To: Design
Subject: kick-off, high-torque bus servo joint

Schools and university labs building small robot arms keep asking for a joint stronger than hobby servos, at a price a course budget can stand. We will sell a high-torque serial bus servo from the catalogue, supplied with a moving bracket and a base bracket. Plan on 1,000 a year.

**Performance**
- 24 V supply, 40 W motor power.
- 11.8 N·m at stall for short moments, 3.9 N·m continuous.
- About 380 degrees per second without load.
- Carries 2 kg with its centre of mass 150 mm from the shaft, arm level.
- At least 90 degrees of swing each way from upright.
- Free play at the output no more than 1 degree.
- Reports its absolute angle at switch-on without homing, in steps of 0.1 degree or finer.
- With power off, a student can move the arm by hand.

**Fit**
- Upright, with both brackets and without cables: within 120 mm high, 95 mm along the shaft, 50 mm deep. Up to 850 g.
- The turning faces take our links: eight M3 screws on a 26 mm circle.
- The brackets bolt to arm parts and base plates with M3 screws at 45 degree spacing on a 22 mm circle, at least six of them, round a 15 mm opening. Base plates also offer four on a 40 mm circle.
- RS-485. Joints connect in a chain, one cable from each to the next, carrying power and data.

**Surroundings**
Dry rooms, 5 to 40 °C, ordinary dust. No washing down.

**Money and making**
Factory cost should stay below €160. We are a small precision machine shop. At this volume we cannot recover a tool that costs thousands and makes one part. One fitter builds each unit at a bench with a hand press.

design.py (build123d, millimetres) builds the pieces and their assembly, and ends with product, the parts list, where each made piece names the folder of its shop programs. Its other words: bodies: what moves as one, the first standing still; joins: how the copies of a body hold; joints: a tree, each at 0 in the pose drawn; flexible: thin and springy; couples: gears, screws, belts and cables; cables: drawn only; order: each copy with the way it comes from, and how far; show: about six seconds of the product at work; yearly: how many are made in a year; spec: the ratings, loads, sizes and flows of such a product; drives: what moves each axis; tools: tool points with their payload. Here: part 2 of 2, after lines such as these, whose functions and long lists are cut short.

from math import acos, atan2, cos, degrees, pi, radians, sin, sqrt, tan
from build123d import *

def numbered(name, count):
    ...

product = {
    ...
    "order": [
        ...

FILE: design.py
        {"put": ["Idler cover-1"], "from": [1, 0, 0], "travel": 30},
        {"put": numbered("Idler cover screw", 6), "from": [1, 0, 0], "travel": 40},
        {"put": ["Output disc-1"], "from": [-1, 0, 0], "travel": 20},
        {"group": "idler", "steps": [
            {"put": ["Idler disc-1"]},
            {"put": ["Idler bearing inner ring-1", "Idler bearing outer ring-1"], "from": [-1, 0, 0], "travel": 15}]},
        {"put": ["@idler"], "from": [1, 0, 0], "travel": 20},
        {"put": ["Fork-1"], "from": [0, 0, 1], "travel": 120},
        {"put": ["Centring cap-1"], "from": [-1, 0, 0], "travel": 20},
        {"put": numbered("Cap screw", 4) + ["Centre screw-1"], "from": [-1, 0, 0], "travel": 30},
        {"put": ["Idler cap-1"], "from": [1, 0, 0], "travel": 20},
        {"put": ["Idler screw-1"], "from": [1, 0, 0], "travel": 30},
        {"put": numbered("Fork screw", 8), "from": [-1, 0, 0], "travel": 30},
        {"put": numbered("Fork screw", 16)[8:], "from": [1, 0, 0], "travel": 30},
        {"put": ["Foot-1"], "from": [0, 0, -1], "travel": 40},
        {"put": numbered("Foot screw", 2), "from": [-1, 0, 0], "travel": 30},
        {"put": numbered("Foot screw", 4)[2:], "from": [1, 0, 0], "travel": 30},
        *[{"put": [name], "path": [[0, 0, 6.5], [0, 60, 0]]} for name in numbered("Bus plug", 2)],
        {"put": numbered("End plug", 2), "from": [0, 0, 1], "travel": 20},
    ],
    "show": [{"move": {"output": 90}, "seconds": 1.5}, {"move": {"output": -90}, "seconds": 2.5},
             {"move": {"output": 0}, "seconds": 1.5}],
}
